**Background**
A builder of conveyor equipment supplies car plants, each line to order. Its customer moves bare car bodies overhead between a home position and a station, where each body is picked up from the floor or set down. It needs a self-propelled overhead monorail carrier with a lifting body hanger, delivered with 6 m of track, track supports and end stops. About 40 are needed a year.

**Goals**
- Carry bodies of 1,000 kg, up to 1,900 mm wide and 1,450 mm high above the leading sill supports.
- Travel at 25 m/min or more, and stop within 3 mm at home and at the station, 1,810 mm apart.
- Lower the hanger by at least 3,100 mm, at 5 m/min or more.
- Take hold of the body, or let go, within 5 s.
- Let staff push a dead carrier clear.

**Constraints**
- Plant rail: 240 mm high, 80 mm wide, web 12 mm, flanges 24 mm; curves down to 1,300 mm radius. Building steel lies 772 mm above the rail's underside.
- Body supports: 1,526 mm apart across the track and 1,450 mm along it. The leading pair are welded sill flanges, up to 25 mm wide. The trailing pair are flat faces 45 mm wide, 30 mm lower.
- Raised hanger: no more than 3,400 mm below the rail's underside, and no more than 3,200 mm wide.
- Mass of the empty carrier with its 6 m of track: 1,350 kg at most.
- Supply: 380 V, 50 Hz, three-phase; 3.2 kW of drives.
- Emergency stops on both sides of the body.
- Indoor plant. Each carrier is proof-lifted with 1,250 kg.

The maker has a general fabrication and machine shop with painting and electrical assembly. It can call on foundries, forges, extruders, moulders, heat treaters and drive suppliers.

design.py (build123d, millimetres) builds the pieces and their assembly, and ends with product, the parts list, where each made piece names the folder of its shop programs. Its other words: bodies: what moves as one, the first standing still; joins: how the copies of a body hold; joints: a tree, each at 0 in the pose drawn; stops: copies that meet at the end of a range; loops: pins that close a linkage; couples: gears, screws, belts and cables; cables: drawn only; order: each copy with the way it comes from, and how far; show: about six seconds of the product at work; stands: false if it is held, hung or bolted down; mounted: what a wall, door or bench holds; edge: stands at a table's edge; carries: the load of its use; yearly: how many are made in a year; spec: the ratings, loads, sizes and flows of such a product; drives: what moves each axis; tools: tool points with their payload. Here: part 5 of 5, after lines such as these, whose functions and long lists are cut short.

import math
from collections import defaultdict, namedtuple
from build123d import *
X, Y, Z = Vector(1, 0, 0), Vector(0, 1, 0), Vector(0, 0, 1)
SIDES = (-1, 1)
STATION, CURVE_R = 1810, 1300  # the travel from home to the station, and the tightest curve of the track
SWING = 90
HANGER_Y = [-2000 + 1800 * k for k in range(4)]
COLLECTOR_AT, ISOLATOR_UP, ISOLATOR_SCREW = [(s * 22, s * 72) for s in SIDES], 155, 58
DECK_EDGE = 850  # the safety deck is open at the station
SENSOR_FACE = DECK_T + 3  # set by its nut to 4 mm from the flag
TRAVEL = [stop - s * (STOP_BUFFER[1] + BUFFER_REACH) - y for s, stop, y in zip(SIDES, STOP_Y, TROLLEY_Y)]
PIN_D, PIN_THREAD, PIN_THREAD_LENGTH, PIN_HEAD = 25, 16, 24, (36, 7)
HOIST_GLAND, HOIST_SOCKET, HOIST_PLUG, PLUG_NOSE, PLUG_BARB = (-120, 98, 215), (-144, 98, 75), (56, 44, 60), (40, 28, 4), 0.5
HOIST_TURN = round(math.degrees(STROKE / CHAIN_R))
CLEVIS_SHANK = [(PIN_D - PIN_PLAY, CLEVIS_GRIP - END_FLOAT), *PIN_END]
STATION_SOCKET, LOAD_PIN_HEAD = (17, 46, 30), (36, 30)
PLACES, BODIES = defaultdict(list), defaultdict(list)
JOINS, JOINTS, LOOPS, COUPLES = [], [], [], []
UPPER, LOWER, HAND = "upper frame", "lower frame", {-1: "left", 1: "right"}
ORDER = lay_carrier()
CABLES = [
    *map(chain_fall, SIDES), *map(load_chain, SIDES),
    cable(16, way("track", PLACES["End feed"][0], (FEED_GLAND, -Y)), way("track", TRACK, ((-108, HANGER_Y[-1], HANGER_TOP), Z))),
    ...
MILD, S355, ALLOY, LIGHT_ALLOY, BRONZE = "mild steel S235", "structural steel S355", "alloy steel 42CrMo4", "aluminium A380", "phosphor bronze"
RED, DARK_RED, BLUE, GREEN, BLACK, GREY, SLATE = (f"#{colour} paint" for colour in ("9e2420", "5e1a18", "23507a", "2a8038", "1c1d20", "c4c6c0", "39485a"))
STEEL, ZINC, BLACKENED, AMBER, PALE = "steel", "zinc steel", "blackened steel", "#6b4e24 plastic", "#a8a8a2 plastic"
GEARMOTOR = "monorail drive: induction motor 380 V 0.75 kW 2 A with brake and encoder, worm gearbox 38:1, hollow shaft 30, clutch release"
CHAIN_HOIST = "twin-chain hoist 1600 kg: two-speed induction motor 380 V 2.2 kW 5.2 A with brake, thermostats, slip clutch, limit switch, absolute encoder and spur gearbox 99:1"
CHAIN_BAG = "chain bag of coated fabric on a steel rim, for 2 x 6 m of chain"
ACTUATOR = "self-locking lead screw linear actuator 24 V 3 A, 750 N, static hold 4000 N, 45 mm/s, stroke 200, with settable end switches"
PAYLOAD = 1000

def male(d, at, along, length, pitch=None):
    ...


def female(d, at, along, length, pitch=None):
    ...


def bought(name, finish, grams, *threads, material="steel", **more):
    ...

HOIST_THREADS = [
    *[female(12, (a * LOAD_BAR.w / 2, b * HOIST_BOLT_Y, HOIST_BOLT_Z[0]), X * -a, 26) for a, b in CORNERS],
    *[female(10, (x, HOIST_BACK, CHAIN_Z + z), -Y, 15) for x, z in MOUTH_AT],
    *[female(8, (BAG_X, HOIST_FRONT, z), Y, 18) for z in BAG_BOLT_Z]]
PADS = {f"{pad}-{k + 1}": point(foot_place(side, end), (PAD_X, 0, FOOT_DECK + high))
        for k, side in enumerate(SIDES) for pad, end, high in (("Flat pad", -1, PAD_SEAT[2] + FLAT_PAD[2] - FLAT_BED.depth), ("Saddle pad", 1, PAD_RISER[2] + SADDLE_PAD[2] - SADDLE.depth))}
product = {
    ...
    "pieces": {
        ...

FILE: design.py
        "Travel gear case": bought(GEARMOTOR, SLATE, 9000, material=LIGHT_ALLOY),
        "Travel motor case": bought(GEARMOTOR, SLATE, 3000, material=LIGHT_ALLOY),
        "Travel stator": bought(GEARMOTOR, "copper", 5200),
        "Travel rotor": bought(GEARMOTOR, STEEL, 2900),
        "Travel worm": bought(GEARMOTOR, STEEL, 500),
        "Travel brake": bought(GEARMOTOR, BLACKENED, 2200),
        "Travel encoder": bought(GEARMOTOR, "black plastic", 60, material="PA6"),
        "Travel worm wheel": bought(GEARMOTOR, BRONZE, 2000),
        "Travel output bearing": bought(GEARMOTOR, STEEL, 240),
        "Travel motor bearing": bought(GEARMOTOR, STEEL, 65),
        "Hoist body": bought(CHAIN_HOIST, BLACK, 21000, *HOIST_THREADS, material=LIGHT_ALLOY),
        "Hoist gear cover": bought(CHAIN_HOIST, BLACK, 6500, material=LIGHT_ALLOY),
        "Hoist motor case": bought(CHAIN_HOIST, BLACK, 9000, material=LIGHT_ALLOY),
        "Hoist fan cover": bought(CHAIN_HOIST, GREEN, 1000, material=LIGHT_ALLOY),
        "Hoist switch box": bought(CHAIN_HOIST, GREEN, 4500, female(25, HOIST_GLAND, -Z, 8, 1.5), material=LIGHT_ALLOY),
        "Hoist stator": bought(CHAIN_HOIST, "copper", 11000),
        "Hoist rotor": bought(CHAIN_HOIST, STEEL, 5400),
        "Hoist pinion": bought(CHAIN_HOIST, STEEL, 40),
        "Hoist brake": bought(CHAIN_HOIST, BLACKENED, 4200),
        "First layshaft": bought(CHAIN_HOIST, STEEL, 1600),
        "Second layshaft": bought(CHAIN_HOIST, STEEL, 2900),
        "Chain wheel": bought(CHAIN_HOIST, STEEL, 7700),
        "Hoist bearing": bought(CHAIN_HOIST, STEEL, 65),
        "Hoist output bearing": bought(CHAIN_HOIST, STEEL, 160),
        "Hoist limit switch": bought(CHAIN_HOIST, PALE, 250, material="PA6"),
        "Hoist encoder": bought(CHAIN_HOIST, "aluminium", 200, material=LIGHT_ALLOY),
        "Slip clutch": bought(CHAIN_HOIST, BLACKENED, 190),
        "Hoist contactor": bought(CHAIN_HOIST, PALE, 330, material="PA6"),
        "Hoist terminals": bought(CHAIN_HOIST, PALE, 250, material="PA6"),
        "Chain bag": bought(CHAIN_BAG, "#565c5c plastic", 700, material="PVC"),
        "Bag frame": bought(CHAIN_BAG, ZINC, 1200),
        "Actuator case": bought(ACTUATOR, SLATE, 2600, material=LIGHT_ALLOY),
        "Actuator rod": bought(ACTUATOR, "chrome", 700),
        "Link tie": bought("cable tie 7.6 x 300", "black plastic", 3, material="PA6", flexible=True),
        "Bar tie": bought("cable tie 7.6 x 540", "black plastic", 6, material="PA6", flexible=True),
        "Beam tie": bought("cable tie 7.6 x 260", "black plastic", 3, material="PA6", flexible=True),
        "Frame tie": bought("cable tie 7.6 x 450", "black plastic", 5, material="PA6", flexible=True),
        "Post tie": bought("cable tie 7.6 x 300, red", "#9e2420 plastic", 3, material="PA6", flexible=True),
        "Hanger tie": bought("cable tie 7.6 x 280, blue", "#23507a plastic", 3, material="PA6", flexible=True),
        "Conductor bar": bought("insulated copper conductor bar 500 V 100 A, cut to length", "#7c7468 plastic", 2000, material="PVC"),
        "Bar clip": bought("six-pole conductor bar clip", "black plastic", 90, material="PA6"),
        "Collector": bought("six-pole double-shoe current collector 500 V 30 A, with brass inserts M6", "black plastic", 700, *[female(6, (x, y, 0), Z, 10) for x, y in COLLECTOR_AT], material="PA6"),
        "Isolator": bought("motor isolator box 400 V 16 A IP65", PALE, 450, material="PC"),
        "Range sensor": bought("optical anti-collision sensor 24 V 2 W, M12 plug", "black plastic", 350, material="PC"),
        "Body sensor": bought("photoelectric sensor 24 V 1 W, M12 plug", "black plastic", 80, material="PC"),
        "Flag sensor": bought("inductive proximity sensor M18 24 V, range 8 mm, ferrous only, M12 plug", "chrome", 70, male(18, (0, 0, 0), Z, SENSOR_FACE, 1)),
        "Junction box": bought("six-way plug junction box 24 V 12 A IP65", PALE, 350, material="PC"),
        "Load pin": bought("load sensor pin 25 x 98, 20 kN, 24 V 1 W, M12 plug", STEEL, 620, male(PIN_THREAD, (0, 0, LOAD_PIN_HEAD[1] + sum(step[1] for step in CLEVIS_SHANK)), -Z, PIN_THREAD_LENGTH)),
        "Hoist plug": bought("keyed 12-pole plug in a latching hood, IP65", "black plastic", 150, material="PA6"),
        "Stop station": bought("emergency stop button in a case, two break contacts 24 V 2 A, IP65, M12 plug", "red plastic", 160, material="PC"),
        "Gland M25": bought("cable gland M25 x 1.5", "black plastic", 18, male(25, (0, 0, 0), -Z, 8, 1.5), material="PA6"),
        "Gland M20": bought("cable gland M20 x 1.5", "black plastic", 11, male(20, (0, 0, 0), -Z, 8, 1.5), material="PA6"),
        "Gland M12": bought("cable gland M12 x 1.5", "black plastic", 5, male(12, (0, 0, 0), -Z, 8, 1.5), material="PA6"),
        "DIN rail long": bought("top-hat rail EN 60715 35 x 7.5 x 500", ZINC, 180),
        "DIN rail short": bought("top-hat rail EN 60715 35 x 7.5 x 300", ZINC, 110),
        "Terminal strip": bought("36 double-deck terminal blocks 500 V 24 A with earth terminals on the rail", PALE, 620, material="PA6"),
        "Breaker": bought("three-pole circuit breaker 400 V 16 A", "white plastic", 360, material="PA6"),
        "Main contactor": bought("four-pole contactor 400 V 18 A, coil 24 V", PALE, 420, material="PA6"),
        "Controller": bought("programmable controller 24 V 8 W with half-wave command input", "dark grey plastic", 380, material="PA6"),
        "Inverter": bought("frequency inverter 380 V 0.75 kW 2.4 A with brake output", "dark grey plastic", 1100, material="PA6"),
        "Power supply": bought("power supply 380 V to 24 V 20 A, with 150 % boost for 4 s", PALE, 1200, material="PA6"),
        "Control supply": bought("power supply 380 V to 24 V 2.5 A", PALE, 450, material="PA6"),
        "Overload relay": bought("three-pole thermal overload relay 400 V, set to 5.2 A, with phase-loss trip", PALE, 300, material="PA6"),
        "Safety relay": bought("two-channel safety relay 24 V 2 W with monitored manual reset", "yellow plastic", 200, material="PA6"),
        "Main switch": bought("three-pole switch-disconnector 400 V 25 A for a 22 mm panel hole", PALE, 140, male(22, (0, 0, 0), -Z, 12, 1), material="PA6"),
        "Switch handle": bought("padlockable switch knob with ring nut M22 x 1", "red plastic", 50, female(22, (0, 0, 0), Z, 12, 1), material="PA6"),
        "Stop button": bought("emergency stop button 22 mm, two break contacts 24 V 2 A", "red plastic", 60, male(22, (0, 0, 0), -Z, 40, 1), material="PA6"),
        "Reset button": bought("push button 22 mm, 24 V 2 A", "blue plastic", 35, male(22, (0, 0, 0), -Z, 40, 1), material="PA6"),
        "Button nut": bought("panel nut M22 x 1", "black plastic", 3, female(22, (0, 0, 0), Z, 6, 1), material="PA6"),
    },
    "bodies": dict(BODIES),
    # Welds are MAG. Screws in tapped holes that have no lock washer take thread locker. Clinched studs and standoffs are given as pressed
    "joins": JOINS,
    "joints": JOINTS,
    "loops": LOOPS,
    "couples": COUPLES,
    "stops": [{"joint": "travel", "at": TRAVEL[0], "between": ["Buffer-2", "Stop buffer-1"]}, {"joint": "travel", "at": TRAVEL[1], "between": ["Buffer-1", "Stop buffer-2"]}],
    "drives": [
        # 1690 rpm from the inverter through 38:1: 118 N m at 44 rpm on the 200 mm wheel: 28 m/min
        {"joint": "travel", "by": ["Travel stator-1", "Travel rotor-1"], "rated": 1180, "peak": 1770, "speed": 460, "brake": True},
        # 2800 rpm through 99:1 on five pockets: 15.7 kN in the chains at 6 m/min
        {"joint": "hoist", "by": ["Hoist stator-1", "Hoist rotor-1"], "rated": 525, "peak": 655, "speed": 169, "brake": True},
        # 750 N on the 125 mm crank at 45 degrees; 177 mm in 4 s
        *[{"joint": f"{HAND[s]} feet", "by": [f"Actuator case-{k + 1}", f"Actuator rod-{k + 1}"], "rated": 66, "peak": 90, "speed": 23} for k, s in enumerate(SIDES)]],
    "tools": [{"on": pad, "at": at, "payload_kg": PAYLOAD / 4} for pad, at in PADS.items()],
    "cables": CABLES,
    "order": ORDER,
    "show": [
        {"move": {"travel": STATION}, "seconds": 1.3},
        {"move": {"hoist": HOIST_TURN}, "seconds": 1.5},
        {"move": {"left feet": SWING, "right feet": SWING}, "seconds": 0.8},
        {"move": {"hoist": 0}, "seconds": 1.5},
        {"move": {"travel": 0}, "seconds": 1.3}],
    "carries": [{"on": list(PADS), "newtons": 9.81 * PAYLOAD}],
    "stands": False,
    "edge": [0, 1, DECK_EDGE],
    "mounted": [f"Ceiling plate-{k + 1}" for k in range(len(HANGER_Y))],
    "spec": {"grams": 1205000, "volts": 380, "watts": 3200},
}
